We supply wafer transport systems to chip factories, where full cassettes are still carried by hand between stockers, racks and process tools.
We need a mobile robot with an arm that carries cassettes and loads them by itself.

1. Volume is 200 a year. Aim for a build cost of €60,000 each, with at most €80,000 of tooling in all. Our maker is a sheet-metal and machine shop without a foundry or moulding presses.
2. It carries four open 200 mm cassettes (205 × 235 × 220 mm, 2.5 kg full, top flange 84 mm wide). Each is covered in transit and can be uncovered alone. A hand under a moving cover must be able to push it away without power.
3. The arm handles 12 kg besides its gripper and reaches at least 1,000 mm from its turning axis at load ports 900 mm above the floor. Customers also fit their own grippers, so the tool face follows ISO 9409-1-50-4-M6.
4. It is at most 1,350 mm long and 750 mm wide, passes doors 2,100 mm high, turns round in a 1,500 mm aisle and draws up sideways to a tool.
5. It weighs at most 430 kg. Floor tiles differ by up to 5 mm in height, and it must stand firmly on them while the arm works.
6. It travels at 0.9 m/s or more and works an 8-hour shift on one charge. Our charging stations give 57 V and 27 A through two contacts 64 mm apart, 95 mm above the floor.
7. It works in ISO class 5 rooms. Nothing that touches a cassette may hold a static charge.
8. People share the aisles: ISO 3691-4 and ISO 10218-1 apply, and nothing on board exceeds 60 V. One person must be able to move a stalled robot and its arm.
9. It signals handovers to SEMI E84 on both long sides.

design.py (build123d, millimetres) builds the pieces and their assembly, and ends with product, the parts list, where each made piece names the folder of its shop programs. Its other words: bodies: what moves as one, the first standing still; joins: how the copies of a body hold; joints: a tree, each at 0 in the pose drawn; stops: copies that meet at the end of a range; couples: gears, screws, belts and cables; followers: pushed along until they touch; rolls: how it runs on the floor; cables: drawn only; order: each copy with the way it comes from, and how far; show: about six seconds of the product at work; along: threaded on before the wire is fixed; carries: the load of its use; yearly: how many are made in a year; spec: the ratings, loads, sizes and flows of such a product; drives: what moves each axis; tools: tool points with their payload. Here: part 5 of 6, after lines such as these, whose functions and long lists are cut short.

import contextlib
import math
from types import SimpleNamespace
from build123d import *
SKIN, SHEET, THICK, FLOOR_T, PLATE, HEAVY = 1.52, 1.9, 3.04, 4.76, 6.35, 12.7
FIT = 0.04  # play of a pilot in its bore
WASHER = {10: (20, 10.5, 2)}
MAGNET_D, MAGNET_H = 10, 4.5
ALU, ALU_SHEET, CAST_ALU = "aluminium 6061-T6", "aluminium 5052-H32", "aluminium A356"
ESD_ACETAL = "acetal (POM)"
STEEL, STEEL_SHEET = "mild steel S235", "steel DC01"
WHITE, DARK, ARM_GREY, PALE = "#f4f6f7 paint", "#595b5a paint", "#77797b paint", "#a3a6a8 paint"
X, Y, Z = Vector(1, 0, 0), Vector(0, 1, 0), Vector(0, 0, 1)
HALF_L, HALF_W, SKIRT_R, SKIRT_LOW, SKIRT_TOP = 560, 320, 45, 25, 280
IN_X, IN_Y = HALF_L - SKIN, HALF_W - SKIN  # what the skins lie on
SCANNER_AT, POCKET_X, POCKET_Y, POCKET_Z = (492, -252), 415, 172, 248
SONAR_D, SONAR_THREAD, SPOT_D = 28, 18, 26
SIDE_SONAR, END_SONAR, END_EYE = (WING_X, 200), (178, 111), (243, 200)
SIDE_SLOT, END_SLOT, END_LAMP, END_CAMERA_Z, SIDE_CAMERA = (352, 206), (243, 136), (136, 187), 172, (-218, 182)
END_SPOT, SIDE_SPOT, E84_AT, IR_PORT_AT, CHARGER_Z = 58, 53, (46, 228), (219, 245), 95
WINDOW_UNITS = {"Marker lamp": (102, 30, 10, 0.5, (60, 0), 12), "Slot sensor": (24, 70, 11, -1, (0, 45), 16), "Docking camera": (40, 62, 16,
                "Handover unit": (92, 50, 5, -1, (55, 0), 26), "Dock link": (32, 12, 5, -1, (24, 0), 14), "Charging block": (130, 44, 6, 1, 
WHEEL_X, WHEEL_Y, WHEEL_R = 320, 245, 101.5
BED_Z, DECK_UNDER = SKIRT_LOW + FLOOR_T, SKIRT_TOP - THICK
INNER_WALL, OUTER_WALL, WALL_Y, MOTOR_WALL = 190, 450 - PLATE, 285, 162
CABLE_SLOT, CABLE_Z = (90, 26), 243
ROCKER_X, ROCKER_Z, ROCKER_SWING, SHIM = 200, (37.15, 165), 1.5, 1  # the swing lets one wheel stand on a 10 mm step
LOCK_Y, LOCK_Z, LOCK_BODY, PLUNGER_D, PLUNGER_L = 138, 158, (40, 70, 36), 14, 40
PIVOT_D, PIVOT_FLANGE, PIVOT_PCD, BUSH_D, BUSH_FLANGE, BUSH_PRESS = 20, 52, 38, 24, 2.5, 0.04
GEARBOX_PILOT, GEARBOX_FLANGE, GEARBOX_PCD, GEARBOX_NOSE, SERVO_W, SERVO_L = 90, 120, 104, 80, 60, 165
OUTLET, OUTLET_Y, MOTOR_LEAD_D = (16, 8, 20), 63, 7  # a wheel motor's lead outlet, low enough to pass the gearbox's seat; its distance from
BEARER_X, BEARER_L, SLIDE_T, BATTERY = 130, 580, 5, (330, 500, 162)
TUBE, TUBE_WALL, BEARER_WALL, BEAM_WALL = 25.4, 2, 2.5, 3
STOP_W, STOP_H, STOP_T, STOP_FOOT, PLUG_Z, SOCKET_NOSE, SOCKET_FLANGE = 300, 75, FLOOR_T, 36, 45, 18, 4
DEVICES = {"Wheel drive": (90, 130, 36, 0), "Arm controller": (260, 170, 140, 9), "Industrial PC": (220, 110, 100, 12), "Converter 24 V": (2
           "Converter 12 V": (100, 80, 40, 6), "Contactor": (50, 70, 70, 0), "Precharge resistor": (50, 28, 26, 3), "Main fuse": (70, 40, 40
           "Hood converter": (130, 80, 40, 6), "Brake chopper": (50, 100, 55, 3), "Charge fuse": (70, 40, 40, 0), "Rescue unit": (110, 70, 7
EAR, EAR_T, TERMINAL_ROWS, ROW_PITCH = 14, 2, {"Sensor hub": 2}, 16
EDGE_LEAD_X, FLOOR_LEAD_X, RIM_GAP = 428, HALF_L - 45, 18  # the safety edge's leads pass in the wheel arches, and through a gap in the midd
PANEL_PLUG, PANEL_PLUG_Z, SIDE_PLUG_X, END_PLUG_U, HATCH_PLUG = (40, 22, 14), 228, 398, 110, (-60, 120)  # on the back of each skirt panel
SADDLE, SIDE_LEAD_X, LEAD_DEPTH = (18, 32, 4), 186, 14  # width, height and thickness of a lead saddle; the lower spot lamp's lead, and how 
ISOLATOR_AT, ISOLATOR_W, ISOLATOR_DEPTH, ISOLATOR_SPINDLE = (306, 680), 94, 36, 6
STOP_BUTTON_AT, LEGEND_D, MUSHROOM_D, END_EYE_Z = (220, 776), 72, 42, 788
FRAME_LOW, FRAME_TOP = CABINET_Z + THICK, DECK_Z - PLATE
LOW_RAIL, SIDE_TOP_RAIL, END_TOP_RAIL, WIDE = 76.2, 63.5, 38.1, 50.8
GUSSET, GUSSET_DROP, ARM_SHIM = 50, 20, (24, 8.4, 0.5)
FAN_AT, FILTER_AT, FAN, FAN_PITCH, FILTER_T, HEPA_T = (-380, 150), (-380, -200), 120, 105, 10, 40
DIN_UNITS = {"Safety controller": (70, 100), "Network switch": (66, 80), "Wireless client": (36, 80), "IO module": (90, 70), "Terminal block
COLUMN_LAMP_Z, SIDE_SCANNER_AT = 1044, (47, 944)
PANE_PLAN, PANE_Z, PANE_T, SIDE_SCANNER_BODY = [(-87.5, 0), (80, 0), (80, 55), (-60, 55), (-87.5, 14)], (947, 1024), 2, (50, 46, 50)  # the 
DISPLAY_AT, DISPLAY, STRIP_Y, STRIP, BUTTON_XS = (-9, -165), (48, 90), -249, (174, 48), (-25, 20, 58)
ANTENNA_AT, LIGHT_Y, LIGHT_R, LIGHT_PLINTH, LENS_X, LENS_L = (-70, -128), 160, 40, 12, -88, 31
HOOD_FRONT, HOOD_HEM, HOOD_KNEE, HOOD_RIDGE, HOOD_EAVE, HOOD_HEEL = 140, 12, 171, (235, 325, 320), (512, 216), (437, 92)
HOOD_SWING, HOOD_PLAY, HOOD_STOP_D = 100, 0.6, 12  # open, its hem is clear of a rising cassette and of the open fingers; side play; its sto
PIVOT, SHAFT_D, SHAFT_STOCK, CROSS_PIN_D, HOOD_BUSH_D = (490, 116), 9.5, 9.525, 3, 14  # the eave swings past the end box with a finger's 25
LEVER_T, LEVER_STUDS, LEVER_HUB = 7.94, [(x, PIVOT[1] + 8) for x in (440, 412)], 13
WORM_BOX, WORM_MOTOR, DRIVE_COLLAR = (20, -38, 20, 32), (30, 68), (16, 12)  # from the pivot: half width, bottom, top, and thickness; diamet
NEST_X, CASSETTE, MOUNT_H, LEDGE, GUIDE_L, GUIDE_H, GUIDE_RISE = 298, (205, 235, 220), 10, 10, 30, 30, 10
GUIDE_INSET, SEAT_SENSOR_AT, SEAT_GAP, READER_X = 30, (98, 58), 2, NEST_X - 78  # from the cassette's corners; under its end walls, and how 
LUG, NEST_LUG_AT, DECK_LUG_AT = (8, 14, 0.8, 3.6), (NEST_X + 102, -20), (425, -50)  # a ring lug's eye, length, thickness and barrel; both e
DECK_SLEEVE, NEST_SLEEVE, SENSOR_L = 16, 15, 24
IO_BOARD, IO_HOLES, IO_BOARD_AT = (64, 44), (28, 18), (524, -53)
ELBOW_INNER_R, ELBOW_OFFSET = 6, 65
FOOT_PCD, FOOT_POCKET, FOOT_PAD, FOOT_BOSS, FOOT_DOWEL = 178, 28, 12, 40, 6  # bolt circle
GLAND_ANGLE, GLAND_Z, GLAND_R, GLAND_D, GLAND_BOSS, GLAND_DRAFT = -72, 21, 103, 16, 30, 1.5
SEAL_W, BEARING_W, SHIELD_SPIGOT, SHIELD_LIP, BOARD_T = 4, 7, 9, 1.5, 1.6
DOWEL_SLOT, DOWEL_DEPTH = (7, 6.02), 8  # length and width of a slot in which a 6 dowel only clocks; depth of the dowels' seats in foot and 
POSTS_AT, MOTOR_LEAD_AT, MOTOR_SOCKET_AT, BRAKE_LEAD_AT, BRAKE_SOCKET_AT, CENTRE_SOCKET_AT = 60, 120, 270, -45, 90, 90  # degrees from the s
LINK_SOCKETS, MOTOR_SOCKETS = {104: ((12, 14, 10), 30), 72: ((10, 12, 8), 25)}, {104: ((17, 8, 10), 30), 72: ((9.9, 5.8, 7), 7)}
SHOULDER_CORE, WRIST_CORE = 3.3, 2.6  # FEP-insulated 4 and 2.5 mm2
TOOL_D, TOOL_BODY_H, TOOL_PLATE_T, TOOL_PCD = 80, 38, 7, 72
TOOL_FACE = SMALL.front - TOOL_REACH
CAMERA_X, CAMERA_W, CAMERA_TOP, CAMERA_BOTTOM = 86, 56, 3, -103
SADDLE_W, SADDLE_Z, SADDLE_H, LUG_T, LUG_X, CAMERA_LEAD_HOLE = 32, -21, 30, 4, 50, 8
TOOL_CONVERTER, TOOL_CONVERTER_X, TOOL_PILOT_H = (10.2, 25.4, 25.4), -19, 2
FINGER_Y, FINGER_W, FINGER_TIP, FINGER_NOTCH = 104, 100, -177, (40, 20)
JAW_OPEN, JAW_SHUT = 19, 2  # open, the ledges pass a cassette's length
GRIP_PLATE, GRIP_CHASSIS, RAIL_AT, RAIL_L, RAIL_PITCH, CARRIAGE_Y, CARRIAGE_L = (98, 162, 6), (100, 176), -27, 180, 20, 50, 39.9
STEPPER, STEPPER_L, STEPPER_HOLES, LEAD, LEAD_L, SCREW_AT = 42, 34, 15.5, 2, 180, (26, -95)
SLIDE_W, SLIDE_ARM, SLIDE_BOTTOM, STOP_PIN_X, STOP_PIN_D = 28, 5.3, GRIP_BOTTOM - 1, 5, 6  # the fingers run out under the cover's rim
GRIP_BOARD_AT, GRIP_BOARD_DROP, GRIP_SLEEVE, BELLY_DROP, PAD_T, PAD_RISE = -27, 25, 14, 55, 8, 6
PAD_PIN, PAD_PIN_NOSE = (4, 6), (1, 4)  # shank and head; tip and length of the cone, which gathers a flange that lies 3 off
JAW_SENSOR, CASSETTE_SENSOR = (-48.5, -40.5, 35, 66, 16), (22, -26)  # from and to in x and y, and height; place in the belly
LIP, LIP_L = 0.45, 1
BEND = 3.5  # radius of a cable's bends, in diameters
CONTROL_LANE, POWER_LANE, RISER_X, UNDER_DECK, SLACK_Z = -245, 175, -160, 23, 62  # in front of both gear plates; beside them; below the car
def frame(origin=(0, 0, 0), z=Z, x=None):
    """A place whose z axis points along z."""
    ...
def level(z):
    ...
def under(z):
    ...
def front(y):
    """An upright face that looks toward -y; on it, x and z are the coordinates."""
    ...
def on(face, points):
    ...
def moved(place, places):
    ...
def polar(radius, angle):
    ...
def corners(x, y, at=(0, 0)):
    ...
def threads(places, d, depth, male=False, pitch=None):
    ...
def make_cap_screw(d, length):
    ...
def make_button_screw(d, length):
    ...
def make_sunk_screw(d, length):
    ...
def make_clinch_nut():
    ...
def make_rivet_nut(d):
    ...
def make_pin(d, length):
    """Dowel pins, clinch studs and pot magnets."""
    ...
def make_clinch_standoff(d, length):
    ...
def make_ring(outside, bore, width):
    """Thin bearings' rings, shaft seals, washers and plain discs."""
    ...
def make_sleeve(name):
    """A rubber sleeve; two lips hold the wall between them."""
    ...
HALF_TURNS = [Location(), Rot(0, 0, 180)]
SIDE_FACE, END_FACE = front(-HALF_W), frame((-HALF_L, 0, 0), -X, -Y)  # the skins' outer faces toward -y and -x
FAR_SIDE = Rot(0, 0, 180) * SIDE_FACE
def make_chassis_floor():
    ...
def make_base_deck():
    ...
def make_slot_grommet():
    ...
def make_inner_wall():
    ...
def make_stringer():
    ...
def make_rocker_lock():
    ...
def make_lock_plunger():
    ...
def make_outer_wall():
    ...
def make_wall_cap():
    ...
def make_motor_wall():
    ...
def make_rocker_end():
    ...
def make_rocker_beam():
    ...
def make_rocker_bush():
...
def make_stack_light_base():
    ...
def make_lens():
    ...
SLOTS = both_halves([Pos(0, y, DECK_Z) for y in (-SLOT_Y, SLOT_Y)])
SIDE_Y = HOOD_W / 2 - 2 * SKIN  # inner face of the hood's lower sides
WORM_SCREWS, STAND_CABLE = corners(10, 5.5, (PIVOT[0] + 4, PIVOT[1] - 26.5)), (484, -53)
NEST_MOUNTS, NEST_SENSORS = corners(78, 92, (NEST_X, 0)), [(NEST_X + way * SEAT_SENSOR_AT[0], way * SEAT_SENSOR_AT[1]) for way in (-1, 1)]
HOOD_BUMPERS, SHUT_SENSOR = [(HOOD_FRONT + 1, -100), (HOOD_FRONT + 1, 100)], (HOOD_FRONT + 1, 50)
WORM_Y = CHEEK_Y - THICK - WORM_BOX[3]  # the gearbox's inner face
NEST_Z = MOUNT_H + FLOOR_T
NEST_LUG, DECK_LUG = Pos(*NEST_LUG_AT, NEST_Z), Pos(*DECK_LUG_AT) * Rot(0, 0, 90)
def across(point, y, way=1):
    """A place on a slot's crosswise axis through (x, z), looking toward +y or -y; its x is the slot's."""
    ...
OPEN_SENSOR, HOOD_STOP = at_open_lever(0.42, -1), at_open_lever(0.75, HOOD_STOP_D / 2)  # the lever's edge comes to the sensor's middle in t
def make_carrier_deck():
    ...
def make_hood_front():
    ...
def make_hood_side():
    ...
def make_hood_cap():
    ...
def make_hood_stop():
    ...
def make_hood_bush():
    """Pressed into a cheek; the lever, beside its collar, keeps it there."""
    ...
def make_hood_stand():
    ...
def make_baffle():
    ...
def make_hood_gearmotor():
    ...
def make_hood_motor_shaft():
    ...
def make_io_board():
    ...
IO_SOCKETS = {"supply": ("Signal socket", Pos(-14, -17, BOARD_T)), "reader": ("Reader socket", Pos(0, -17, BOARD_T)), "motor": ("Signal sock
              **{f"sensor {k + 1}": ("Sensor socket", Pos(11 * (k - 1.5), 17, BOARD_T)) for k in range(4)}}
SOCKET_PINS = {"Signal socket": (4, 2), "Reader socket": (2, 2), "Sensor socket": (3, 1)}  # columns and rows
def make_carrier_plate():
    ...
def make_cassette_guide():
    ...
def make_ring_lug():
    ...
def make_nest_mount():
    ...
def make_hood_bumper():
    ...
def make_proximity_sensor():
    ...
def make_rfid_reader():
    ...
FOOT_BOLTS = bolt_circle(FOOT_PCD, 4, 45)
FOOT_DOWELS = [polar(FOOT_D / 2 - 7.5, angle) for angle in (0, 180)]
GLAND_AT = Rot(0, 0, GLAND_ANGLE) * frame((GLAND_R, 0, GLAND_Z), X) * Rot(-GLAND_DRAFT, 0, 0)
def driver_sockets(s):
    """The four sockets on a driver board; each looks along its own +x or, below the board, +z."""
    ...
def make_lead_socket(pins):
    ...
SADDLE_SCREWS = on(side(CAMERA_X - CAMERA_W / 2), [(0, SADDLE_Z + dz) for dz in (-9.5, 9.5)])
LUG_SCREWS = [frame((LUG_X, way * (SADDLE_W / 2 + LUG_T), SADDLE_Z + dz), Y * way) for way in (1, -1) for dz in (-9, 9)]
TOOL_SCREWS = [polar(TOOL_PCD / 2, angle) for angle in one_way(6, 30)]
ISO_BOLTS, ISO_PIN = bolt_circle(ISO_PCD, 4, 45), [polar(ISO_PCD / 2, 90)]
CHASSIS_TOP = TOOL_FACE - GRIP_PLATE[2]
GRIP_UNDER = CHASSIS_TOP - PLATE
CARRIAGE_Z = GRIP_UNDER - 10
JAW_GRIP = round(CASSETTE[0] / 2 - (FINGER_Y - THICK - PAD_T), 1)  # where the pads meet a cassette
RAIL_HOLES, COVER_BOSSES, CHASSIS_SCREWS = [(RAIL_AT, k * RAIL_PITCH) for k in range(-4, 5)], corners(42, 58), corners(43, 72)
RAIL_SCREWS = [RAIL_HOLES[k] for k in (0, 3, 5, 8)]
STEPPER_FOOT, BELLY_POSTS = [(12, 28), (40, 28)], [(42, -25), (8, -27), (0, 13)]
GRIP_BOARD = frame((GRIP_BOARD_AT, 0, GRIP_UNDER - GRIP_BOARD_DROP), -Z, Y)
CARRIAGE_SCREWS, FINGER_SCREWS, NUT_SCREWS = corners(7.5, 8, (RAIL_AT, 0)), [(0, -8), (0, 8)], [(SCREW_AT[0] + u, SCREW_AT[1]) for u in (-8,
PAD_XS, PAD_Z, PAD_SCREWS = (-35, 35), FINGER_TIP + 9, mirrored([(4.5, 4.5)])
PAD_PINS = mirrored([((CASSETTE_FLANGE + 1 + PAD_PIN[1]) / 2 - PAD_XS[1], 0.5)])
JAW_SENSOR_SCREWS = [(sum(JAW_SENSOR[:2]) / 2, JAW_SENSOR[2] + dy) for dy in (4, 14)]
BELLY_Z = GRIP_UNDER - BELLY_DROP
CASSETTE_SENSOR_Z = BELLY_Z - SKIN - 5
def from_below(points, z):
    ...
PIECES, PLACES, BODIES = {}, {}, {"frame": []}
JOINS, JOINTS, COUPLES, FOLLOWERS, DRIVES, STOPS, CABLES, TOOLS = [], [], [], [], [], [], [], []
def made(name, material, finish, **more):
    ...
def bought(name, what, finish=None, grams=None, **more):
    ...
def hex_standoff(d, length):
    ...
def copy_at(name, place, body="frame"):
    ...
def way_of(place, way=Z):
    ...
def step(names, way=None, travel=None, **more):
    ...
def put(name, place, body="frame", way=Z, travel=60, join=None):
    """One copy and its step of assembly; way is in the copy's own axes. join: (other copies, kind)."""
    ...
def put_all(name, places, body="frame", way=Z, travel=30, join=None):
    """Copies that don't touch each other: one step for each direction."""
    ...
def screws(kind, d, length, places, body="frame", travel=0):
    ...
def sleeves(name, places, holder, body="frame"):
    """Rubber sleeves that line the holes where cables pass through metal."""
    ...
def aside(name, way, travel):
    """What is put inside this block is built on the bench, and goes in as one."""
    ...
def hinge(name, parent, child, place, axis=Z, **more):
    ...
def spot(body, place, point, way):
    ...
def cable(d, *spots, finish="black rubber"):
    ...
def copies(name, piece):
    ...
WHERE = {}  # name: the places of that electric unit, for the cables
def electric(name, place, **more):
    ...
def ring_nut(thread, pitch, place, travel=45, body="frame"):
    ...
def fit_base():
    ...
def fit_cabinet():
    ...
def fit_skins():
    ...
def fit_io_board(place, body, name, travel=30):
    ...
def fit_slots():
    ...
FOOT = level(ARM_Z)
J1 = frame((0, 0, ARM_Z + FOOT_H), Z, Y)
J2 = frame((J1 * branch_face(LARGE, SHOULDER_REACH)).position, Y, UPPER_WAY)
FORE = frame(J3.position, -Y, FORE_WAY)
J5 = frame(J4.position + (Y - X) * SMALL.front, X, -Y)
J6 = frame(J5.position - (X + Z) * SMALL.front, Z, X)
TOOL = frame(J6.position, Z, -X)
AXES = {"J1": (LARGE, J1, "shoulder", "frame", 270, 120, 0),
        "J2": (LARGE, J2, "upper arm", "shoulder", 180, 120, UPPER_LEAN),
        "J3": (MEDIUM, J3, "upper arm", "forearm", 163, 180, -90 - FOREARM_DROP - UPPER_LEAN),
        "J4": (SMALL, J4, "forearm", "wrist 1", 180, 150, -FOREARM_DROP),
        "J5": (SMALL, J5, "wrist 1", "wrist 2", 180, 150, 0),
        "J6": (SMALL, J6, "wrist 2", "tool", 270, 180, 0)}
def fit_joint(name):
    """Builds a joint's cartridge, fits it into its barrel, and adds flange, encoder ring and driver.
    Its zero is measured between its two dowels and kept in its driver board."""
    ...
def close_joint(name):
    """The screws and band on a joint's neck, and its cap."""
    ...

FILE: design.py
def fit_end_module():
    close_joint("J6")
    with aside("tool flange", -Z, 40):
        plate = put(made("Tool flange", ALU, "aluminium"), TOOL, "tool")
        put(bought("Dowel 6x12", "ISO2338 6x12"), TOOL * under(TOOL_FACE + DOWEL_DEPTH) * Pos(*ISO_PIN[0]), "tool", Z, 15, (plate, "press"))
        what = "potted DC/DC converter 48 V to 24 V 30 W, with keyed sockets for loom, camera and gripper"
        put(bought("Tool converter", what, "black plastic", 20), TOOL, "tool", Z, 20, (plate, "glue"))  # on thermal tape
    screws("Sunk screw", 3, 12, on(TOOL * under(-TOOL_BODY_H - TOOL_PLATE_T), TOOL_SCREWS), "tool")
    put(made("Camera saddle", ALU, PALE), TOOL, "tool", X, 30)
    screws("Sunk screw", 4, 25, moved(TOOL, SADDLE_SCREWS), "tool")
    put(bought("Wrist camera", "2.5D colour camera with ring light, 24 V 6 W", "#c3c5c6 paint", 320), TOOL, "tool", X, 40)
    screws("Button screw", 3, 10, moved(TOOL, LUG_SCREWS), "tool")
    TOOLS.append({"on": "Tool flange-1", "at": list((TOOL * level(TOOL_FACE)).position), "payload_kg": 12})  # the arm's 14 kg, less the gripper


def fit_arm():
    put_all(bought("Dowel 6x16", "ISO2338 6x16"), on(FOOT * level(-9), FOOT_DOWELS), join=("Arm plate-1", "press") if "Arm plate" in PLACES else None)
    put(made("Arm foot", CAST_ALU, ARM_GREY), FOOT)
    screws("Cap screw", 10, 30, on(FOOT * level(FOOT_PAD), FOOT_BOLTS))
    what = "keyed circular connector, bulkhead socket M16 x 1.5 and plug, 2 x 26 A and 7 signals"
    put(bought("Arm connector", what, "#8b8e93 paint", 40, threads=threads([level(0)], GLAND_D, 8, True, 1.5)), FOOT * GLAND_AT, travel=12)
    links = (("Shoulder", J1, "shoulder", Z, ["J1"]), ("Upper arm", J2, "upper arm", Y, ["J2", "J3"]), ("Forearm", FORE, "forearm", -Y, ["J4"]),
             ("Wrist housing", J5, "wrist 1", Y, ["J5"]), ("Wrist housing", J6, "wrist 2", -X, ["J6"]))
    for (piece, place, body, way, inside), joined in zip(links, AXES):
        with aside(body, way, 60):
            put(made(piece, CAST_ALU, ARM_GREY), place, body)
            for name in inside:
                fit_joint(name)
            if body == "wrist 2":
                fit_end_module()
                fit_gripper()
        close_joint(joined)

# ---------------------------------------------------------------- gripper
def fit_gripper():
    deep = 70  # through the open underside of the cover
    below = lambda points, z: moved(TOOL, from_below(points, z))
    guide, motor = "miniature linear guide size 9, rail 180 with two long carriages", "stepper motor NEMA 17, 24 V 1.5 A, with right and left hand lead screw Tr8 x 2 and two nuts"
    jaws = (("jaw", 1), ("far jaw", -1))
    with aside("gripper body", -Z, 30):
        put(made("Gripper plate", ALU, "aluminium"), TOOL, "tool")
        put(made("Gripper cover", "PA12", PALE), TOOL, "tool", Z, 80)
        put_all(bought("Tapping screw 2.9x13", "TAPPING 2.9x13"), below(COVER_BOSSES, CHASSIS_TOP), "tool", travel=20)
    screws("Sunk screw", 6, 16, below(ISO_BOLTS, CHASSIS_TOP), "tool", deep)
    with aside("gripper mechanism", -Z, 70):
        chassis = put(made("Gripper chassis", ALU, "aluminium"), TOOL, "tool")
        sleeves("Gripper sleeve", [TOOL * level(GRIP_UNDER)], chassis, "tool")
        with aside("jaw guide", -Z, 20):
            put(bought("Jaw rail", guide, "steel"), TOOL, "tool")
            for jaw, way in jaws:
                put(bought("Jaw carriage", guide, "steel", threads=threads(on(under(CARRIAGE_Z), CARRIAGE_SCREWS), 3, 3.2)), TOOL * Pos(0, way * CARRIAGE_Y), jaw, Y * way, 65)
        screws("Cap screw", 3, 8, below(RAIL_SCREWS, GRIP_UNDER - 3), "tool", 15)
        axis, nuts_on = TOOL * across(SCREW_AT, 0), []
        with aside("jaw drive", -Z, 30):
            put(made("Stepper bracket", STEEL, "zinc steel"), TOOL, "tool")
            drive = [copy_at(bought("Stepper", motor, "blackened steel", 240, threads=threads(on(level(0), corners(STEPPER_HOLES, STEPPER_HOLES)), 3, 4.5)), axis * level(STEPPER_L / 2), "tool"),
                     copy_at(bought("Jaw screw", motor, "steel"), axis, "jaw screw")]
            step(drive, -way_of(axis), 120)
            screws("Button screw", 3, 6, on(axis * level(STEPPER_L / 2 + THICK), corners(STEPPER_HOLES, STEPPER_HOLES)), "tool")
            for jaw, way in jaws:
                slide = put(made("Jaw slide", ALU, "aluminium"), TOOL * Pos(0, way * CARRIAGE_Y), jaw, Y * way, 65)
                pin = put(bought("Dowel 6x24", "ISO2338 6x24"), TOOL * Pos(STOP_PIN_X, way * CARRIAGE_Y, CARRIAGE_Z - 10), jaw, Z, 15, (slide, "press"))
                STOPS.extend({"joint": jaw, "at": end, "between": [pin, chassis]} for end in (-JAW_SHUT, JAW_OPEN))
                nuts_on.append(put(bought("Jaw nut", motor, "brass"), TOOL * across(SCREW_AT, CARRIAGE_Y + SLIDE_W / 2, way), jaw, Z, 40))
                screws("Button screw", 3, 10, [TOOL * across(p, CARRIAGE_Y + SLIDE_W / 2 + 3.5, way) for p in NUT_SCREWS], jaw)
        screws("Button screw", 3, 8, below(STEPPER_FOOT, GRIP_UNDER - THICK), "tool", deep)
        for jaw, way in jaws:
            screws("Cap screw", 3, 8, below([(x, y + way * CARRIAGE_Y) for x, y in CARRIAGE_SCREWS], CARRIAGE_Z - SLIDE_ARM), jaw)
        put(bought("Jaw sensor", "absolute inductive position sensor, range 25 mm, 24 V 0.5 W, output 0 to 10 V", "black plastic", 10), TOOL, "tool", -Z, deep)  # reads a jaw's slide
        screws("Cap screw", 3, 20, below(JAW_SENSOR_SCREWS, GRIP_UNDER - JAW_SENSOR[4]), "tool", deep)
        put_all(hex_standoff(3, GRIP_BOARD_DROP), on(TOOL * GRIP_BOARD * level(-GRIP_BOARD_DROP), corners(*IO_HOLES)), "tool", travel=deep)
        put_all(hex_standoff(3, BELLY_DROP), below(BELLY_POSTS, GRIP_UNDER), "tool", travel=deep)
        fit_io_board(TOOL * GRIP_BOARD, "tool", "gripper", deep)
    screws("Sunk screw", 4, 12, below(CHASSIS_SCREWS, GRIP_UNDER), "tool", deep)
    for jaw, way in jaws:
        place = TOOL * Rot(0, 0, 90 - 90 * way)
        with aside(f"{jaw} finger", -Z, 30):
            put(made("Finger", ALU_SHEET, PALE), place, jaw)
            for x, pin in zip(PAD_XS, PAD_PINS):
                seat = place * Pos(x, FINGER_Y - THICK, PAD_Z)
                pad = put(made("Finger pad", ESD_ACETAL, "black plastic"), seat, jaw, -Y, 10)
                put(bought("Pad pin", f"cone-nosed locating pin, shank {PAD_PIN[0]} x {PAD_T}, head {PAD_PIN[1]} x {PAD_RISE}, stainless", "steel"), seat * front(0) * Pos(*pin), jaw, Z, 12, (pad, "press"))
            screws("Button screw", 3, 10, [place * frame((x + u, FINGER_Y, PAD_Z + v), Y) for x in PAD_XS for u, v in PAD_SCREWS], jaw)
        screws("Button screw", 4, 10, below([(x, y + way * CARRIAGE_Y) for x, y in FINGER_SCREWS], SLIDE_BOTTOM - THICK), jaw, deep)
    with aside("gripper belly", -Z, 30):
        put(made("Gripper belly", ALU_SHEET, PALE), TOOL, "tool")
        eye, = below([CASSETTE_SENSOR], CASSETTE_SENSOR_Z)
        put(electric("Cassette sensor", eye, threads=threads([level(0)], 8, SENSOR_L, True, 1)), eye, "tool", Z, SENSOR_L + 2)
        for place in (TOOL * Pos(*CASSETTE_SENSOR, BELLY_Z), *below([CASSETTE_SENSOR], BELLY_Z - SKIN)):
            ring_nut(8, 1, place, SENSOR_L, "tool")
    screws("Button screw", 3, 6, below(BELLY_POSTS, BELLY_Z - SKIN), "tool")
    for jaw, way in jaws:
        JOINTS.append({"name": jaw, "type": "slide", "on": "tool", "moves": jaw, "at": list((TOOL * Pos(RAIL_AT, way * CARRIAGE_Y, CARRIAGE_Z + 5)).position), "axis": list(way_of(TOOL, Y * way)), "range": [-JAW_SHUT, JAW_OPEN]})
    hinge("jaw screw", "tool", "jaw screw", axis)
    COUPLES.append({"follows": "jaw screw", "drive": "jaw", "ratio": -360 / LEAD, "between": [drive[1], nuts_on[0]], "unit": True})
    COUPLES.append({"follows": "far jaw", "drive": "jaw screw", "ratio": -LEAD / 360, "between": [nuts_on[1], drive[1]], "unit": True})
    DRIVES.append({"joint": "jaw", "by": drive, "rated": 100, "peak": 150, "speed": 30})


# ---------------------------------------------------------------- cables
SAME, GOAL = None, ...  # in a route: as at the point before, and as at the last point
RED, BLACK, GREY, ORANGE, YELLOW, BLUE, GREEN = (f"{colour} rubber" for colour in ("#6e1d18", "black", "grey", "orange", "yellow", "blue", "green"))
TAKEN = {}  # (unit, copy): the terminals that have a cable


def at(place, *point):
    return Vector(*point).transform(Matrix(place.wrapped.Transformation()))


def wire(d, *route, place=Location(), colours=(GREY,), flat=False):
    """Straight runs with bent corners. A tuple is a point in the place's axes, a name the body of the points after it.
    Three colours make a loom, whose cores lie in a bundle, or flat, side by side across each bend."""
    local = lambda item: at(place.inverse(), *item) if isinstance(item, Vector) else item
    body, points = "frame", []
    for item in route:
        if isinstance(item, str):
            body = item
        else:
            last = points[-1][1] if points else local(item)
            points.append((body, Vector(*(a if v is SAME else b if v is GOAL else v for v, a, b in zip(local(item), last, local(route[-1]))))))
    lay = d / math.sqrt(3) * (len(colours) > 1 and not flat)
    radius, ways = BEND * d + lay, [(b - a).normalized() for (_, a), (_, b) in zip(points, points[1:])]
    aside_way = ways[0].cross(ways[1]).normalized() if flat else Plane(origin=(0, 0, 0), z_dir=ways[0]).x_dir
    spots = [(*points[0], ways[0], aside_way)]
    for (body, corner), a, b in zip(points[1:], ways, ways[1:]):
        angle = a.get_angle(b)
        if angle < 0.1:
            spots.append((body, corner, a, aside_way))
            continue
        axis, inward = Axis((0, 0, 0), a.cross(b)), a.cross(b).cross(a).normalized() * radius
        if flat:
            aside_way = axis.direction * math.copysign(1, axis.direction.dot(aside_way))
        centre, parts = corner - a * radius * math.tan(math.radians(angle / 2)) + inward, math.ceil(angle / 50)
        for k in range(parts + 1) if angle > 5 else [0.5]:
            spots.append((body, centre - inward.rotate(axis, angle * k / parts), *(way.rotate(axis, angle * k / parts) for way in (a, aside_way))))
        aside_way = aside_way.rotate(axis, angle)
    spots.append((*points[-1], ways[-1], aside_way))
    for k, colour in enumerate(colours):
        shift = lambda way, off: off * (k - 1) * d if flat else off.rotate(Axis((0, 0, 0), way), 120 * k) * lay
        cable(d, *(spot(body, place, point + shift(way, off), way) for body, point, way, off in spots), finish=colour)


def terminal(name, d, k=0):
    """The next free terminal of a boxed or rail-mounted unit."""
    taken = TAKEN.setdefault((name, k), [])
    taken.append(d)
    if name in DIN_UNITS:
        return at(WHERE[name][k], *rail_terminals(name)[len(taken) - 1], DIN_UNITS[name][1] - 15 - 4 * (d < 5))  # thin leads go to the floor of the clamp
    (w, h, depth, _), used, row = DEVICES[name], 0, 0
    for lead in taken:
        used, row = (lead + 2, row + 1) if used + lead + 2 > w - 12 and row + 1 < TERMINAL_ROWS.get(name, 1) else (used + lead + 2, row)
    return at(WHERE[name][k], 6 - w / 2 + used - d / 2 - 1, 9 - h / 2 + row * ROW_PITCH, depth + 8)


def back_of(name, place, shift=0):
    """Where a lead leaves a panel's unit, and the corner behind it."""
    depth = SKIN + WINDOW_UNITS[name][5] if name in WINDOW_UNITS else 16
    rise = 20 if name == "Slot sensor" else 0
    return [at(place, shift, rise, -depth - out) for out in (0, 15)]


def chain(start, units):
    """A 24 V bus from the start to the first unit, and on from unit to unit: each has a lead in and a lead out, and these are coupled midway."""
    for name, place in units:
        wire(3, *start, *back_of(name, place, -3)[::-1])
        start = back_of(name, place, 3)


def lane_of(point):
    """The plane before a gear plate in which the next cable runs."""
    return POWER_LANE + len(CABLES) % 5 * 9 if point.Y > 0 else CONTROL_LANE - len(CABLES) % 4 * 7


def way_in(start, x):
    """From a terminal along its plate, and under the deck beam, to x."""
    lane, z = lane_of(start), min(start.Z, FRAME_TOP - WIDE - 12)
    return [start, Vector(start.X, lane, start.Z), *[Vector(math.copysign(-RISER_X + 30, start.X), lane, z)] * (z < start.Z), Vector(x, lane, z)]


def from_plate(name, d, k, x, y):
    """The way from a unit's terminal to a point in the cabinet, at about the terminal's height."""
    way = way_in(terminal(name, d, k), x)
    return way + [Vector(x, y, way[-1].Z)]


def plate_link(d, start, end, colour=GREY):
    """A cable between two units in the cabinet, each (name, copy); from one plate to the other it goes round their inner edges."""
    a, b = terminal(start[0], d, *start[1:]), terminal(end[0], d, *end[1:])
    x = len(CABLES) % 9 * 10 + 45
    route = way_in(a, x) + way_in(b, x)[::-1] if a.Y * b.Y < 0 else [a, (SAME, lane_of(a), SAME), (GOAL, SAME, GOAL), b]
    wire(d, *route, colours=[colour])


def wire_supply():
    battery_rail, drive_rail, low_rail = (("Terminal block", k) for k in range(3))
    socket_y, switch = BATTERY[1] / 2 + STOP_T + 16, ISOLATOR * level(-ISOLATOR_DEPTH - SKIN - 55)
    for unit, duct_x, x, colour in ((("Main fuse", 0), 5, 30, RED), (battery_rail, -5, 21, BLACK)):
        wire(8, *from_plate(unit[0], 8, unit[1], duct_x, 27), (SAME, SAME, CABLE_Z), (GOAL, socket_y + 29, SAME), (SAME, SAME, GOAL), (x, socket_y, BED_Z + TUBE + PLUG_Z), colours=[colour])
    wire(4, *from_plate("Industrial PC", 4, 0, -14, 26), (SAME, SAME, CABLE_Z), (GOAL, socket_y + 20, SAME), (SAME, SAME, GOAL), (-21, socket_y, BED_Z + TUBE + PLUG_Z))
    for unit, x, rise in ((("Main fuse", 0), 150, -15), (battery_rail, 170, 15)):
        wire(8, *from_plate(unit[0], 8, unit[1], x, -110), (GOAL, SAME, GOAL), at(switch, 0, rise), colours=[RED])
    for d, start, end, colour in ((8, battery_rail, ("Contactor", 0), RED), (8, ("Contactor", 0), ("Contactor", 1), RED), (8, ("Contactor", 1), drive_rail, RED), (8, battery_rail, drive_rail, BLACK),
                                  (4, ("Contactor", 0), ("Precharge resistor",), RED), (4, ("Precharge resistor",), drive_rail, RED), (9, drive_rail, ("Arm controller",), ORANGE),
                                  (6, battery_rail, ("Converter 24 V",), BLACK), (7, ("Converter 24 V",), low_rail, BLUE), (5, battery_rail, ("Converter 12 V",), BLACK), (4, ("Converter 12 V",), ("Wireless client",), BLUE),
                                  (5, drive_rail, ("Hood converter",), ORANGE), (5, ("Hood converter",), ("IO module",), ORANGE), (7, drive_rail, ("Brake chopper",), ORANGE),
                                  (6, ("Charge fuse",), ("Charge contactor",), RED), (6, ("Charge contactor",), ("Main fuse",), RED), (6, ("Charge fuse",), battery_rail, BLACK),
                                  (3, ("IO module",), ("Charge contactor",), BLUE), (4, ("Rescue unit",), ("Arm controller",), BLUE)):
        plate_link(d, start, end, colour)
    for name in ("Safety controller", "Network switch", "IO module", "Industrial PC", "Arm controller", "Rescue unit"):
        plate_link(5, low_rail, (name,), BLUE)
    for end in (("Contactor", 0), ("Contactor", 1), ("Precharge resistor",), ("Arm controller",)):
        plate_link(4, ("Safety controller",), end, YELLOW)
    for name in ("Industrial PC", "Arm controller", "Wireless client", "Safety controller"):
        plate_link(4.5, ("Network switch",), (name,))
    plate_link(4, ("Industrial PC",), ("IO module",))
    for fan in WHERE["Fan"]:
        for shift, colour in ((-2, RED), (2, BLACK)):
            end = at(fan, FAN / 2, shift, 12)
            wire(2, *from_plate(low_rail[0], 2, low_rail[1], math.copysign(140 + shift, end.X), end.Y * 0.7), (end.X * 0.88, GOAL, 480), (SAME, SAME, GOAL), end, colours=[colour])


def wire_base_end(k):
    """The cables of the end that looks toward -x, or of the other after a half turn."""
    half, first, hub = HALF_TURNS[k], 2 - 2 * k, 1 - k
    out, low, high = -OUTER_WALL - PLATE - 76, CABLE_Z - 6, CABLE_Z + 6

    def trunk(d, unit, x, y, z, end, colour, lane=out, loop=()):
        wire(d, *from_plate(unit[0], d, unit[1], *list(at(half, x, y))[:2]), (SAME, SAME, z), (lane, SAME, SAME), *loop, (SAME, GOAL, GOAL), end, place=half, colours=[colour])

    trunk(9, ("Terminal block", 1), -14, 14, low, terminal("Wheel drive", 9, first), ORANGE)
    trunk(5, ("Industrial PC", 0), -24, -14, high, terminal("Wheel drive", 5, first), GREY, out + 10)
    trunk(6, ("Safety controller", 0), -27, 0, high, terminal("Sensor hub", 6, hub), YELLOW, out + 14)
    trunk(4, ("Rescue unit", 0), -24, 14, high, terminal("Wheel drive", 4, first), BLUE, out + 18)
    trunk(4.5, ("Network switch", 0), -13, 0, low, terminal("Base switch", 4.5, hub), GREY, out + 6)
    if k:
        trunk(9, ("Charge fuse", 0), -12, -14, low, back_of("Charging block", half * END_FACE * Pos(40, CHARGER_Z))[0], RED, out + 24, [(SAME, 110, SAME), (SAME, SAME, CHARGER_Z + 20)])
    wire(4, terminal("Sensor hub", 4, hub), (out + 12, SAME, SAME), (SAME, GOAL, GOAL), terminal("Wheel drive", 4, first), place=half, colours=[YELLOW])
    for d, colour in ((7, ORANGE), (5, GREY), (4, YELLOW), (4, BLUE)):
        wire(d, terminal("Wheel drive", d, first), (-OUTER_WALL - PLATE - 45 - BEND * d, SAME, SAME), (SAME, GOAL, SAME), terminal("Wheel drive", d, first + 1), place=half, colours=[colour])
    for drive, way in ((first, 1), (first + 1, -1)):
        outlet = (-WHEEL_X, way * OUTLET_Y, WHEEL_R + (SERVO_W + OUTLET[1]) / 2)  # unplugged at its drive, the lead follows the motor out through the gearbox's seat
        wire(MOTOR_LEAD_D, "rocker" if k else "frame", outlet, (SAME, way * 28, SAME), (SAME, SAME, 190), "frame", (-380, SAME, CABLE_Z), (out + 5, SAME, SAME), (SAME, GOAL, GOAL),
             terminal("Wheel drive", MOTOR_LEAD_D, drive), place=half, colours=[ORANGE])
        wire(3.5, terminal("Wheel drive", 3.5, drive), (out + 16, SAME, SAME), (SAME, GOAL, GOAL), terminal("Sensor hub", 3.5, hub), place=half, colours=[YELLOW])  # its encoder's signals
        if k:
            valve = (-INNER_WALL - PLATE - LOCK_BODY[2] / 2, way * LOCK_Y, LOCK_Z + LOCK_BODY[1])
            wire(3, valve, (SAME, SAME, high), (-380, way * 37, SAME), (out + 10, SAME, SAME), (SAME, GOAL, GOAL), terminal("Wheel drive", 3, drive), place=half, colours=[BLACK])

    hub_lane = -OUTER_WALL - PLATE - 56
    wire(5, (-SCANNER_AT[0], -SCANNER_AT[1], POCKET_Z), (SAME, SAME, 222), (hub_lane, 60, SAME), (SAME, GOAL, GOAL), terminal("Sensor hub", 5, hub), place=half, colours=[YELLOW])
    wire(4, (-SCANNER_AT[0] - 5, -SCANNER_AT[1], POCKET_Z), (SAME, SAME, 228), (hub_lane, 60, SAME), (SAME, GOAL, SAME), (SAME, SAME, GOAL), terminal("Base switch", 4, hub), place=half)
    wire(4, (-FLOOR_LEAD_X, 0, SKIRT_TOP), (SAME, SAME, 225), (SAME, GOAL, GOAL), terminal("Base switch", 4, hub), place=half)
    wire(4, *back_of("Docking camera", half * END_FACE * Pos(0, END_CAMERA_Z)), (SAME, -40, SLACK_Z), (SAME, -150, SAME), (SAME, GOAL, GOAL), terminal("Base switch", 4, hub), place=half)
    wire(4, back_of("Docking camera", half * SIDE_FACE * Pos(*SIDE_CAMERA))[0], (SAME, -286, SAME), (-260, -295, high), (hub_lane - 6, SAME, SAME), (SAME, -280, SLACK_Z), (SAME, GOAL, SAME), (SAME, SAME, GOAL),
         terminal("Base switch", 4, hub), place=half)
    back = back_of("Handover unit", half * SIDE_FACE * Pos(*E84_AT))[0]
    wire(6, *from_plate("IO module", 6, 0, *list(at(half, -2, -13))[:2]), (SAME, SAME, CABLE_Z), (E84_AT[0] + 60, -268, SAME), (SAME, SAME, 150), (GOAL, SAME, SAME), (SAME, SAME, GOAL), back, place=half)

    # From the hub a cable with a slack loop goes to each panel's plug: the panel comes off by a hand's length, and is then unplugged
    def home(panel, turn, d, *route):
        start, bend = (at(turn * PANEL_PLUGS[panel], -PANEL_PLUG[0] / 2 - u, 0, -SKIN - PANEL_PLUG[2] / 2) for u in (0, 64 if panel.startswith("Wheel") else 24))
        wire(d, start, bend, *route, (SAME, GOAL, GOAL), terminal("Sensor hub", d, hub), place=half, colours=[YELLOW])

    for panel, turn, way in (("Wheel cover camera", half, -1), ("Wheel cover scanner", HALF_TURNS[1 - k], 1)):
        home(panel, turn, 5, (SAME, way * 288, SLACK_Z), (hub_lane, way * 200, SAME), (SAME, way * 150, 200))
    home("End cover", half, 5, (hub_lane - 6, SAME, SAME), (SAME, SAME, SLACK_Z), (SAME, GOAL, SAME))
    home("Battery hatch", half, 4, (SAME, -290, 80), (12 - INNER_WALL, SAME, SAME), (SAME, -275, low), (SAME, -37, SAME), (hub_lane, SAME, SAME))


def wire_skirt(half):
    """The leads on the panels' backs. Beside a wheel they run above it or along the skin, in saddles."""
    def port(panel, n):
        """The corner behind the nth pin row of a panel's plug, counted upward, and the row itself."""
        place = half * PANEL_PLUGS[panel]
        return [at(place, PANEL_PLUG[0] / 2 - 8, 0, -SKIN - PANEL_PLUG[2] - out) + Z * 5 * (n - 1.5) for out in (12, 0)]

    def lead(panel, n, d, *route, colour=GREY):
        wire(d, *route, *port(panel, n), place=half, colours=[colour])

    lane = SKIN + PANEL_PLUG[2] + 12 - HALF_W
    for panel, place in EDGE_LEADS.items():
        rise = {"End cover": [(SAME, -END_PLUG_U, SAME)], "Battery hatch": []}.get(panel, [(SAME, SAME, 190)])
        lead(panel, 0, 2.5, at(half * place, 0, 0, 3), at(half * place, 0, 0, -LEAD_DEPTH if panel in SADDLES else -30), *rise, colour=YELLOW)
    for panel in SADDLES:
        name, place = SKIRT_UNITS[panel][0][0]
        lead(panel, 1, 3, back_of(name, half * place)[0], (SAME, lane, SAME))
    lower, upper = (half * place for _, place in SKIRT_UNITS["Wheel cover camera"][1])
    lead("Wheel cover camera", 2, 3, at(lower, SONAR_THREAD / 2, 0, -LEAD_DEPTH), (-SIDE_LEAD_X, SAME, SAME), (SAME, SAME, 200), (SAME, lane, GOAL))  # it leaves sideways, away from the wheel
    lead("Wheel cover camera", 3, 3, back_of("Spot lamp", upper)[0], (SAME, lane, SAME))
    lead("Wheel cover scanner", 2, 3, back_of("Dock link", half * SIDE_FACE * Pos(*IR_PORT_AT))[0], (SAME, lane, SAME), (260, SAME, GOAL))
    for n, way, flank in ((2, 1, SIDE_FACE * Pos(-SIDE_SONAR[0], SIDE_SONAR[1])), (3, -1, FAR_SIDE * Pos(*SIDE_SONAR))):
        units = [("Spot lamp", (END_SPOT, END_CAMERA_Z)), ("Marker lamp", END_LAMP), ("Sonar", END_SONAR), ("Slot sensor", END_SLOT)]
        chain(port("End cover", n)[::-1], [*((name, half * END_FACE * Pos(way * u, z)) for name, (u, z) in units), ("Sonar", half * flank)])


def wire_cabinet():
    for k, half in enumerate(HALF_TURNS):
        way, side_lamp, end_lamp = 2 * k - 1, half * SIDE_LAMP * level(-SKIN), half * Rot(0, 0, 180) * END_LAMP_AT * level(-SKIN)
        start = from_plate("Safety controller", 4, 0, RISER_X, STOP_BUTTON_AT[0]) + [(400, SAME, GOAL)] if k else [terminal("Safety controller", 4), (SAME, GOAL, SAME), (SAME, SAME, GOAL)]
        wire(4, *start, at(half * STOP_BUTTON, 0, 0, -40), colours=[YELLOW])
        wire(4, *from_plate("Safety controller", 4, 0, -way * SIDE_SCANNER_AT[0], way * 200), (SAME, SAME, GOAL), at(half * SIDE_SCANNER, 0, 0, -50), colours=[YELLOW])
        wire(3, *from_plate("IO module", 3, 0, RISER_X + 20 + 6 * k, way * 205), (GOAL, way * 265, SAME), (SAME, SAME, GOAL), at(side_lamp, -1.6, 0))
        wire(3, at(side_lamp, 1.6, 0), (SAME, -278, SAME), (IN_X - 40, SAME, SAME), (SAME, GOAL, SAME), at(end_lamp, -1.6, 0), place=half)
        wire(3, at(end_lamp, 1.6, 0), (IN_X - 38, SAME, SAME), *back_of("End sonar", half * END_SENSOR)[::-1], place=half)
        lamp, camera = [(name, half * place) for name, place in COLUMN_UNITS[0] + COLUMN_UNITS[1]]
        chain([*from_plate("IO module", 3, 0, way * 3, way * 215), Vector(way * 3, way * 215, PANE_Z[1])], [lamp])
        wire(4, *from_plate("Network switch", 4, 0, way * 12, way * 225), (SAME, SAME, COLUMN_LAMP_Z - 40), *back_of(*camera)[::-1])
        wire(4, *from_plate("Network switch", 4, 0, -way * (SIDE_SCANNER_AT[0] - 12), way * 210), (SAME, SAME, GOAL), at(half * SIDE_SCANNER, -12, 0, -50))
    wire(3, *from_plate("Wireless client", 3, 0, *ANTENNA_AT), at(COVER_TOP, *ANTENNA_AT, -18), colours=[BLACK])
    for unit, x in zip(("IO module", "Rescue unit", "Rescue unit"), BUTTON_XS):
        wire(3, *from_plate(unit, 3, 0, x + 3, -190), (SAME, SAME, 1020), (GOAL, GOAL, 1055), at(COVER_TOP, x + 3, STRIP_Y, -36))
    controls = [at(COVER_TOP, BUTTON_XS[0], STRIP_Y, -36), at(TOP, *DISPLAY_AT), at(COVER_TOP, *LIGHT_CABLE_AT)]
    for a, b in zip(controls, controls[1:]):
        wire(3, a - X * 3, (SAME, SAME, 1065), (GOAL, GOAL, SAME), b + X * 3)


def io_socket(board, name):
    return at(board * IO_SOCKETS[name][1], 0, 0, 7)


def wire_slot(slot, k):
    board, (x, y) = slot * Pos(*IO_BOARD_AT, 8) * Rot(0, 0, 90), STAND_CABLE
    down = [io_socket(board, "supply"), *(at(slot, *p) for p in ((IO_BOARD_AT[0] + 17, y - 14, 45), (x - 2, y - 3, 45), (x - 2, y - 3, -UNDER_DECK), (170, y - 3, -UNDER_DECK), (170, y - 3, -75 - 6 * k)))]
    wire(4, *down, (RISER_X - 35, -165 - 6 * k, SAME), (GOAL, SAME, GOAL), terminal("IO module", 4), colours=[BLUE])
    motor = (PIVOT[0], WORM_Y + (WORM_BOX[3] - WORM_MOTOR[0]) / 2, PIVOT[1] + WORM_BOX[1] - WORM_MOTOR[1] + 15)
    wire(4, motor, (SAME, 40, SAME), (GOAL, GOAL, SAME), io_socket(board, "motor"), place=slot, colours=[ORANGE])
    back = LEVER_T + 1.4 + SENSOR_L - SIDE_Y
    wire(2, (OPEN_SENSOR[0], back, OPEN_SENSOR[1]), (SAME, back + 12, SAME), (PIVOT[0] - 12, back + 22, SAME), (SAME, SAME, 55), (GOAL, GOAL, SAME), io_socket(board, "sensor 1"), place=slot)
    ends = {"sensor 2": (*SHUT_SENSOR, HOOD_HEM - 2 - SENSOR_L), **{f"sensor {3 + n}": (*p, NEST_Z + LEDGE - SEAT_GAP - SENSOR_L) for n, p in enumerate(NEST_SENSORS)}, "reader": (READER_X, 0, NEST_Z + LIP_L + 0.5)}
    for n, (name, end) in enumerate(ends.items()):
        u, v = polar(4.5, 50 * n - 30)
        wire(2, io_socket(board, name), (SAME, SAME, 28), (x + u, y + v, SAME), (SAME, SAME, -UNDER_DECK - 2.5 * n), (GOAL, GOAL, SAME), end, place=slot)
    start, end = (at(slot * lug, LUG[1], 0, LUG[3] / 2) for lug in (NEST_LUG, DECK_LUG))
    wire(1.5, start, (GOAL, SAME, SAME), (SAME, SAME, GOAL), end, place=slot, colours=[GREEN])


def wire_joint(name):
    """The motor's three cores and the brake's lead each go part of the way round the brake: they reach the board while it is held outside the barrel."""
    s, place, house, *_ = AXES[name]
    sockets, bend = driver_sockets(s), 1.1 * (BEND + 0.6) * s.core
    plug = sockets["motor"].position + Z * (s.z_board - MOTOR_SOCKETS[s.board][0][2])
    low, high = s.z_brake + bend, plug.Z - bend
    loop = [(*polar(s.post_pcd / 2 + 8.5, MOTOR_LEAD_AT + 30 * k), low + (high - low) * k / 5) for k in range(1, 5)]
    wire(s.core, house, (*polar(s.lead_r, MOTOR_LEAD_AT), s.z_stator + s.stator_h), (SAME, SAME, low), *loop, (GOAL, GOAL, high), tuple(plug), place=place, colours=[ORANGE] * 3)
    plug = sockets["brake"].position + Z * (s.z_board - 7)
    loop = [(*polar(s.post_pcd / 2 + 5.5, angle), s.z_brake + 5) for angle in (BRAKE_LEAD_AT, -15, 15, 40, POSTS_AT)]
    wire(1.5, house, (*polar(s.brake / 2, BRAKE_LEAD_AT), s.z_brake + 5), *loop, (GOAL, GOAL, SAME), tuple(plug), place=place, colours=[BLACK])

def wire_arm():
    """Each link has a loom of three leads: +48 V, 0 V, and a screened core with CAN, 24 V and the camera's pair."""
    loom = (RED, GREY, BLACK)

    def plug_of(s):
        """Half the length of a link socket, and the height of its middle."""
        length, _, h = LINK_SOCKETS[s.board][0]
        return length / 2, s.z_board + BOARD_T + h / 2

    def through(name):
        """From a joint's face, along its cable tube, to the centre socket."""
        s, place, house, out, *_ = AXES[name]
        turn, (half, z) = place * Rot(0, 0, CENTRE_SOCKET_AT), plug_of(s)
        return [out, at(place, 0, 0, 0), house, at(turn, 0, 0, z), at(turn, s.tube_bore / 2 + s.board / 5 - half, 0, z)]

    def beside(name):
        """From the rim socket, down beside the motor, to the link's axis."""
        s, place, house, *_ = AXES[name]
        r, (half, z) = (s.case + s.room) / 4, plug_of(s)
        return [at(place, s.board / 4 + half, 0, z), at(place, r, 0, z), at(place, r, 0, s.front)]

    for name in AXES:
        wire_joint(name)
    outer, inner = at(FOOT * GLAND_AT, 0, 0, 24), at(FOOT * GLAND_AT, 0, 0, -8)
    wire(SHOULDER_CORE, *from_plate("Arm controller", 7, 0, *ARM_CABLE_AT), (SAME, SAME, GOAL), outer, colours=loom)
    wire(SHOULDER_CORE, inner, (0, 0, SAME), *through("J1"), colours=loom, flat=True)
    wire(SHOULDER_CORE, "shoulder", *beside("J1"), *through("J2"), colours=loom, flat=True)
    wire(SHOULDER_CORE, "upper arm", *beside("J2"), *beside("J3")[::-1], colours=loom, flat=True)
    wire(WRIST_CORE, "forearm", *beside("J4"), at(FORE, 0, 0, ELBOW_OFFSET), *through("J3"), colours=loom, flat=True)
    wire(WRIST_CORE, "wrist 1", *beside("J5"), *through("J4"), colours=loom, flat=True)
    wire(WRIST_CORE, "wrist 2", *beside("J6"), *through("J5"), colours=loom, flat=True)
    face, board, turn_z = TOOL_CONVERTER_X + TOOL_CONVERTER[0] / 2, TOOL * GRIP_BOARD, GRIP_UNDER - GRIP_BOARD_DROP - 20
    wire(WRIST_CORE, "tool", (face, 0, SADDLE_Z + 7), (0, SAME, SAME), *through("J6"), place=TOOL, colours=loom, flat=True)
    wire(2.5, "tool", (face, 0, SADDLE_Z), (CAMERA_X - CAMERA_W / 2, SAME, SAME), place=TOOL)
    wire(3, "tool", (face, 0, SADDLE_Z - 5), (0, SAME, SAME), (SAME, SAME, turn_z), (GOAL, GOAL, SAME), io_socket(board, "supply"), place=TOOL, colours=[BLUE])
    wire(2.5, "tool", io_socket(board, "motor"), (SAME, SAME, turn_z - 3), (SCREW_AT[0] - STEPPER / 2 - 16, GOAL, SAME), (SCREW_AT[0] - STEPPER / 2 - 5, SAME, GOAL), (SCREW_AT[0] - STEPPER / 2, 7, SCREW_AT[1] - 14), place=TOOL, colours=[ORANGE])
    x0, x1, _, y1, h = JAW_SENSOR
    wire(2, "tool", ((x0 + x1) / 2, y1 - 5, GRIP_UNDER - h), (SAME, SAME, turn_z), (GOAL, GOAL, SAME), io_socket(board, "sensor 1"), place=TOOL)
    top = CASSETTE_SENSOR_Z + SENSOR_L
    wire(2, "tool", (*CASSETTE_SENSOR, top), (SAME, SAME, top + 7.5), (2, -21, SAME), (-2, -21, turn_z - 3), (GOAL, GOAL, SAME), io_socket(board, "sensor 2"), place=TOOL)


def fit_wiring():
    wire_supply()
    for k in range(2):
        wire_base_end(k)
        wire_skirt(HALF_TURNS[k])
    wire_cabinet()
    for k, slot in enumerate(SLOTS):
        wire_slot(slot, k)
    wire_arm()


# A hood waits while the shoulder stands over its slot. The cassette rises straight, by 480, until its foot is above the open hood; only then does the arm swing.
ABOVE_SLOT = {"J1": -0.6, "J2": 9.7, "J3": 8.7, "J4": 18.4, "J5": 0, "J6": 90.6}
LIFT = [(9.6, -5.0), (5.5, -16.9), (-0.5, -24.0), (-8.9, -29.5), (-19.9, -33.6), (-32.8, -36.4), (-41.5, -37.4)]  # J2 and J3 over the nest
WAY_DOWN = [{"J2": j2, "J3": j3, "J4": round(j2 + j3, 1)} for j2, j3 in LIFT]  # the tool stays upright
SHOW = [{"move": {"roll": 400}, "seconds": 1},
        {"move": {"J5": 60, "hood 3": 30}, "seconds": 0.6},
        {"move": {**ABOVE_SLOT, "hood 3": HOOD_SWING, "jaw": JAW_OPEN}, "seconds": 1.2},
        *({"move": pose, "seconds": 0.15} for pose in WAY_DOWN),
        {"move": {"jaw": JAW_GRIP}, "seconds": 0.4},
        *({"move": pose, "seconds": 0.15} for pose in [*WAY_DOWN[-2::-1], ABOVE_SLOT]),
        {"move": {"J1": 102, "J6": 78}, "seconds": 1.2},
        {"move": {"J2": -40.5, "J3": 34.5, "J4": -6}, "seconds": 0.7},
        {"move": {"J2": -59, "J3": 19.5, "J4": -39.5}, "seconds": 0.8},
        {"move": {"jaw": JAW_OPEN}, "seconds": 0.4}]

fit_base()
fit_cabinet()
fit_slots()
fit_arm()
fit_skins()
fit_wiring()

if __name__ == "__main__":
    assembly = Compound(children=[
        *copies("Chassis floor", make_chassis_floor()),  # Chassis floor
        *copies("Battery bearer", make_battery_bearer()),  # Battery bearer
        *copies("Inner wall", make_inner_wall()),  # Inner wall
        *copies("Outer wall", make_outer_wall()),  # Outer wall
        *copies("Motor wall", make_motor_wall()),  # Motor wall
        *copies("Stringer", make_stringer()),  # Stringer
        *copies("Wall cap", make_wall_cap()),  # Wall cap
        *copies("Scanner shelf", make_scanner_shelf()),  # Scanner shelf
        *copies("Clinch nut", make_clinch_nut()),  # Clinch nut
        *copies("Rivet nut M4", make_rivet_nut(4)),  # Rivet nut M4
        *copies("Rivet nut M6", make_rivet_nut(6)),  # Rivet nut M6
        *copies("Pot magnet", make_pin(MAGNET_D - FIT, MAGNET_H)),  # Pot magnet
        *copies("Slot grommet", make_slot_grommet()),  # Slot grommet
        *copies("Rocker buffer", make_rocker_buffer()),  # Rocker buffer
        *copies("Rocker beam", make_rocker_beam()),  # Rocker beam
        *copies("Rocker end", make_rocker_end()),  # Rocker end
        *copies("Rocker bush", make_rocker_bush()),  # Rocker bush
        *copies("Rocker shim", make_ring(PIVOT_D + 8, PIVOT_D + 0.1, SHIM)),  # Rocker shim
        *copies("Pivot pin", make_pivot_pin()),  # Pivot pin
        *copies("Cap screw M6x12", make_cap_screw(6, 12)),  # Cap screw M6x12
        *copies("Rocker lock", make_rocker_lock()),  # Rocker lock
        *copies("Lock plunger", make_lock_plunger()),  # Lock plunger
        *copies("Wheel gearmotor", make_wheel_gearmotor()),  # Wheel gearmotor
        *copies("Gearmotor output", make_gearmotor_output()),  # Gearmotor output
        *copies("Cap screw M6x16", make_cap_screw(6, 16)),  # Cap screw M6x16
        *copies("Wheel hub", make_wheel_hub()),  # Wheel hub
        *copies("Roller plate right", make_roller_plate_right()),  # Roller plate right
        *copies("Button screw M5x12", make_button_screw(5, 12)),  # Button screw M5x12
        *copies("Roller axle", make_roller_axle()),  # Roller axle
        *copies("Roller", make_roller()),  # Roller
        *copies("Button screw M6x16", make_button_screw(6, 16)),  # Button screw M6x16
        *copies("Cap screw M6x20", make_cap_screw(6, 20)),  # Cap screw M6x20
        *copies("Roller plate left", make_roller_plate_left()),  # Roller plate left
        *copies("Wheel drive", make_device("Wheel drive")),  # Wheel drive
        *copies("Cap screw M4x8", make_cap_screw(4, 8)),  # Cap screw M4x8
        *copies("Sensor hub", make_device("Sensor hub")),  # Sensor hub
        *copies("Base switch", make_device("Base switch")),  # Base switch
        *copies("Battery slide", make_battery_slide()),  # Battery slide
        *copies("Sunk screw M4x16", make_sunk_screw(4, 16)),  # Sunk screw M4x16
        *copies("Battery stop", make_battery_stop()),  # Battery stop
        *copies("Battery socket", make_battery_socket()),  # Battery socket
        *copies("Battery", make_battery()),  # Battery
        *copies("Base deck", make_base_deck()),  # Base deck
        *copies("Cable duct", make_cable_duct()),  # Cable duct
        *copies("Duct sleeve", make_sleeve("Duct sleeve")),  # Duct sleeve
        *copies("Scanner body", make_scanner_body()),  # Scanner body
        *copies("Scanner optic", make_scanner_optic()),  # Scanner optic
        *copies("Black screw M4x10", make_button_screw(4, 10)),  # Black screw M4x10
        *copies("Cabinet support", make_cabinet_support()),  # Cabinet support
        *copies("Cabinet floor", make_cabinet_floor()),  # Cabinet floor
        *copies("Side sill", make_side_sill()),  # Side sill
        *copies("End sill", make_end_sill()),  # End sill
        *copies("Floor beam", make_floor_beam()),  # Floor beam
        *copies("Beam sleeve", make_beam_sleeve()),  # Beam sleeve
        *copies("Side post", make_side_post()),  # Side post
        *copies("Middle post", make_middle_post()),  # Middle post
        *copies("Side rail", make_side_rail()),  # Side rail
        *copies("Door stay", make_door_stay()),  # Door stay
        *copies("End post", make_end_post()),  # End post
        *copies("Seam post", make_seam_post()),  # Seam post
        *copies("End rail", make_end_rail()),  # End rail
        *copies("Corner gusset", make_corner_gusset()),  # Corner gusset
        *copies("Deck beam", make_deck_beam()),  # Deck beam
        *copies("Column post", make_column_post()),  # Column post
        *copies("Arm beam", make_arm_beam()),  # Arm beam
        *copies("Rivet nut M3", make_rivet_nut(3)),  # Rivet nut M3
        *copies("Rivet nut M5", make_rivet_nut(5)),  # Rivet nut M5
        *copies("Door magnet", make_pin(MAGNET_D - FIT, MAGNET_H)),  # Door magnet
        *copies("Washer M10", make_ring(*WASHER[10])),  # Washer M10
        *copies("Cap screw M10x140", make_cap_screw(10, 140)),  # Cap screw M10x140
        *copies("Exhaust filter", make_exhaust_filter()),  # Exhaust filter
        *copies("Fan", make_fan()),  # Fan
        *copies("Cap screw M4x70", make_cap_screw(4, 70)),  # Cap screw M4x70
        *copies("Inlet filter", make_inlet_filter()),  # Inlet filter
        *copies("Cap screw M4x16", make_cap_screw(4, 16)),  # Cap screw M4x16
        *copies("Control plate", make_control_plate()),  # Control plate
        *copies("Arm controller", make_device("Arm controller")),  # Arm controller
        *copies("Cap screw M4x6", make_cap_screw(4, 6)),  # Cap screw M4x6
        *copies("Industrial PC", make_device("Industrial PC")),  # Industrial PC
        *copies("DIN rail", make_din_rail()),  # DIN rail
        *copies("Button screw M4x6", make_button_screw(4, 6)),  # Button screw M4x6
        *copies("Safety controller", make_safety_controller()),  # Safety controller
        *copies("Network switch", make_network_switch()),  # Network switch
        *copies("Wireless client", make_wireless_client()),  # Wireless client
        *copies("IO module", make_io_module()),  # IO module
        *copies("Power plate", make_power_plate()),  # Power plate
        *copies("Converter 24 V", make_device("Converter 24 V")),  # Converter 24 V
        *copies("Converter 12 V", make_device("Converter 12 V")),  # Converter 12 V
        *copies("Main fuse", make_device("Main fuse")),  # Main fuse
        *copies("Contactor", make_device("Contactor")),  # Contactor
        *copies("Precharge resistor", make_device("Precharge resistor")),  # Precharge resistor
        *copies("Brake chopper", make_device("Brake chopper")),  # Brake chopper
        *copies("Hood converter", make_device("Hood converter")),  # Hood converter
        *copies("Charge fuse", make_device("Charge fuse")),  # Charge fuse
        *copies("Rescue unit", make_device("Rescue unit")),  # Rescue unit
        *copies("Terminal block", make_terminal_block()),  # Terminal block
        *copies("Charge contactor", make_charge_contactor()),  # Charge contactor
        *copies("Column wall", make_column_wall()),  # Column wall
        *copies("Button screw M4x12", make_button_screw(4, 12)),  # Button screw M4x12
        *copies("Arm shim", make_ring(*ARM_SHIM)),  # Arm shim
        *copies("Arm plate", make_arm_plate()),  # Arm plate
        *copies("Sunk screw M8x35", make_sunk_screw(8, 35)),  # Sunk screw M8x35
        *copies("Top cover", make_top_cover()),  # Top cover
        *copies("Button screw M4x8", make_button_screw(4, 8)),  # Button screw M4x8
        *copies("Column sleeve", make_sleeve("Column sleeve")),  # Column sleeve
        *copies("Button strip", make_button_strip()),  # Button strip
        *copies("Start button", make_start_button()),  # Start button
        *copies("Ring nut 22", make_ring_nut(22)),  # Ring nut 22
        *copies("Key switch", make_key_switch()),  # Key switch
        *copies("Push button", make_push_button()),  # Push button
        *copies("Black screw M4x8", make_button_screw(4, 8)),  # Black screw M4x8
        *copies("Display", make_display()),  # Display
        *copies("Antenna", make_antenna()),  # Antenna
        *copies("Stack light base", make_stack_light_base()),  # Stack light base
        *copies("Red lens", make_lens()),  # Red lens
        *copies("Amber lens", make_lens()),  # Amber lens
        *copies("Green lens", make_lens()),  # Green lens
        *copies("Button screw M4x10", make_button_screw(4, 10)),  # Button screw M4x10
        *copies("Carrier deck", make_carrier_deck()),  # Carrier deck
        *copies("Sunk screw M5x20", make_sunk_screw(5, 20)),  # Sunk screw M5x20
        *copies("Sunk screw M4x12", make_sunk_screw(4, 12)),  # Sunk screw M4x12
        *copies("Deck sleeve", make_sleeve("Deck sleeve")),  # Deck sleeve
        *copies("Nest mount", make_nest_mount()),  # Nest mount
        *copies("Hood bumper", make_hood_bumper()),  # Hood bumper
        *copies("Proximity sensor", make_proximity_sensor()),  # Proximity sensor
        *copies("Ring nut 8", make_ring_nut(8)),  # Ring nut 8
        *copies("Carrier plate", make_carrier_plate()),  # Carrier plate
        *copies("Nest sleeve", make_sleeve("Nest sleeve")),  # Nest sleeve
        *copies("Cassette guide", make_cassette_guide()),  # Cassette guide
        *copies("Seat sensor", make_proximity_sensor()),  # Seat sensor
        *copies("Ring lug", make_ring_lug()),  # Ring lug
        *copies("Button screw M4x16", make_button_screw(4, 16)),  # Button screw M4x16
        *copies("RFID reader", make_rfid_reader()),  # RFID reader
        *copies("Button screw M3x8", make_button_screw(3, 8)),  # Button screw M3x8
        *copies("Sunk screw M4x10", make_sunk_screw(4, 10)),  # Sunk screw M4x10
        *copies("Hood stand", make_hood_stand()),  # Hood stand
        *copies("Clinch standoff M3x8", make_clinch_standoff(3, 8)),  # Clinch standoff M3x8
        *copies("Hood bush", make_hood_bush()),  # Hood bush
        *copies("Hood stop", make_hood_stop()),  # Hood stop
        *copies("Button screw M5x10", make_button_screw(5, 10)),  # Button screw M5x10
        *copies("Lever sensor", make_proximity_sensor()),  # Lever sensor
        *copies("IO board", make_io_board()),  # IO board
        *copies("Signal socket", make_lead_socket(SOCKET_PINS["Signal socket"][0])),  # Signal socket
        *copies("Reader socket", make_lead_socket(SOCKET_PINS["Reader socket"][0])),  # Reader socket
        *copies("Sensor socket", make_lead_socket(SOCKET_PINS["Sensor socket"][0])),  # Sensor socket
        *copies("Cap screw M3x6", make_cap_screw(3, 6)),  # Cap screw M3x6
        *copies("Cap screw M5x8", make_cap_screw(5, 8)),  # Cap screw M5x8
        *copies("Hood gearmotor", make_hood_gearmotor()),  # Hood gearmotor
        *copies("Hood motor shaft", make_hood_motor_shaft()),  # Hood motor shaft
        *copies("Baffle", make_baffle()),  # Baffle
        *copies("Hood front", make_hood_front()),  # Hood front
        *copies("Hood side", make_hood_side()),  # Hood side
        *copies("Hood cap", make_hood_cap()),  # Hood cap
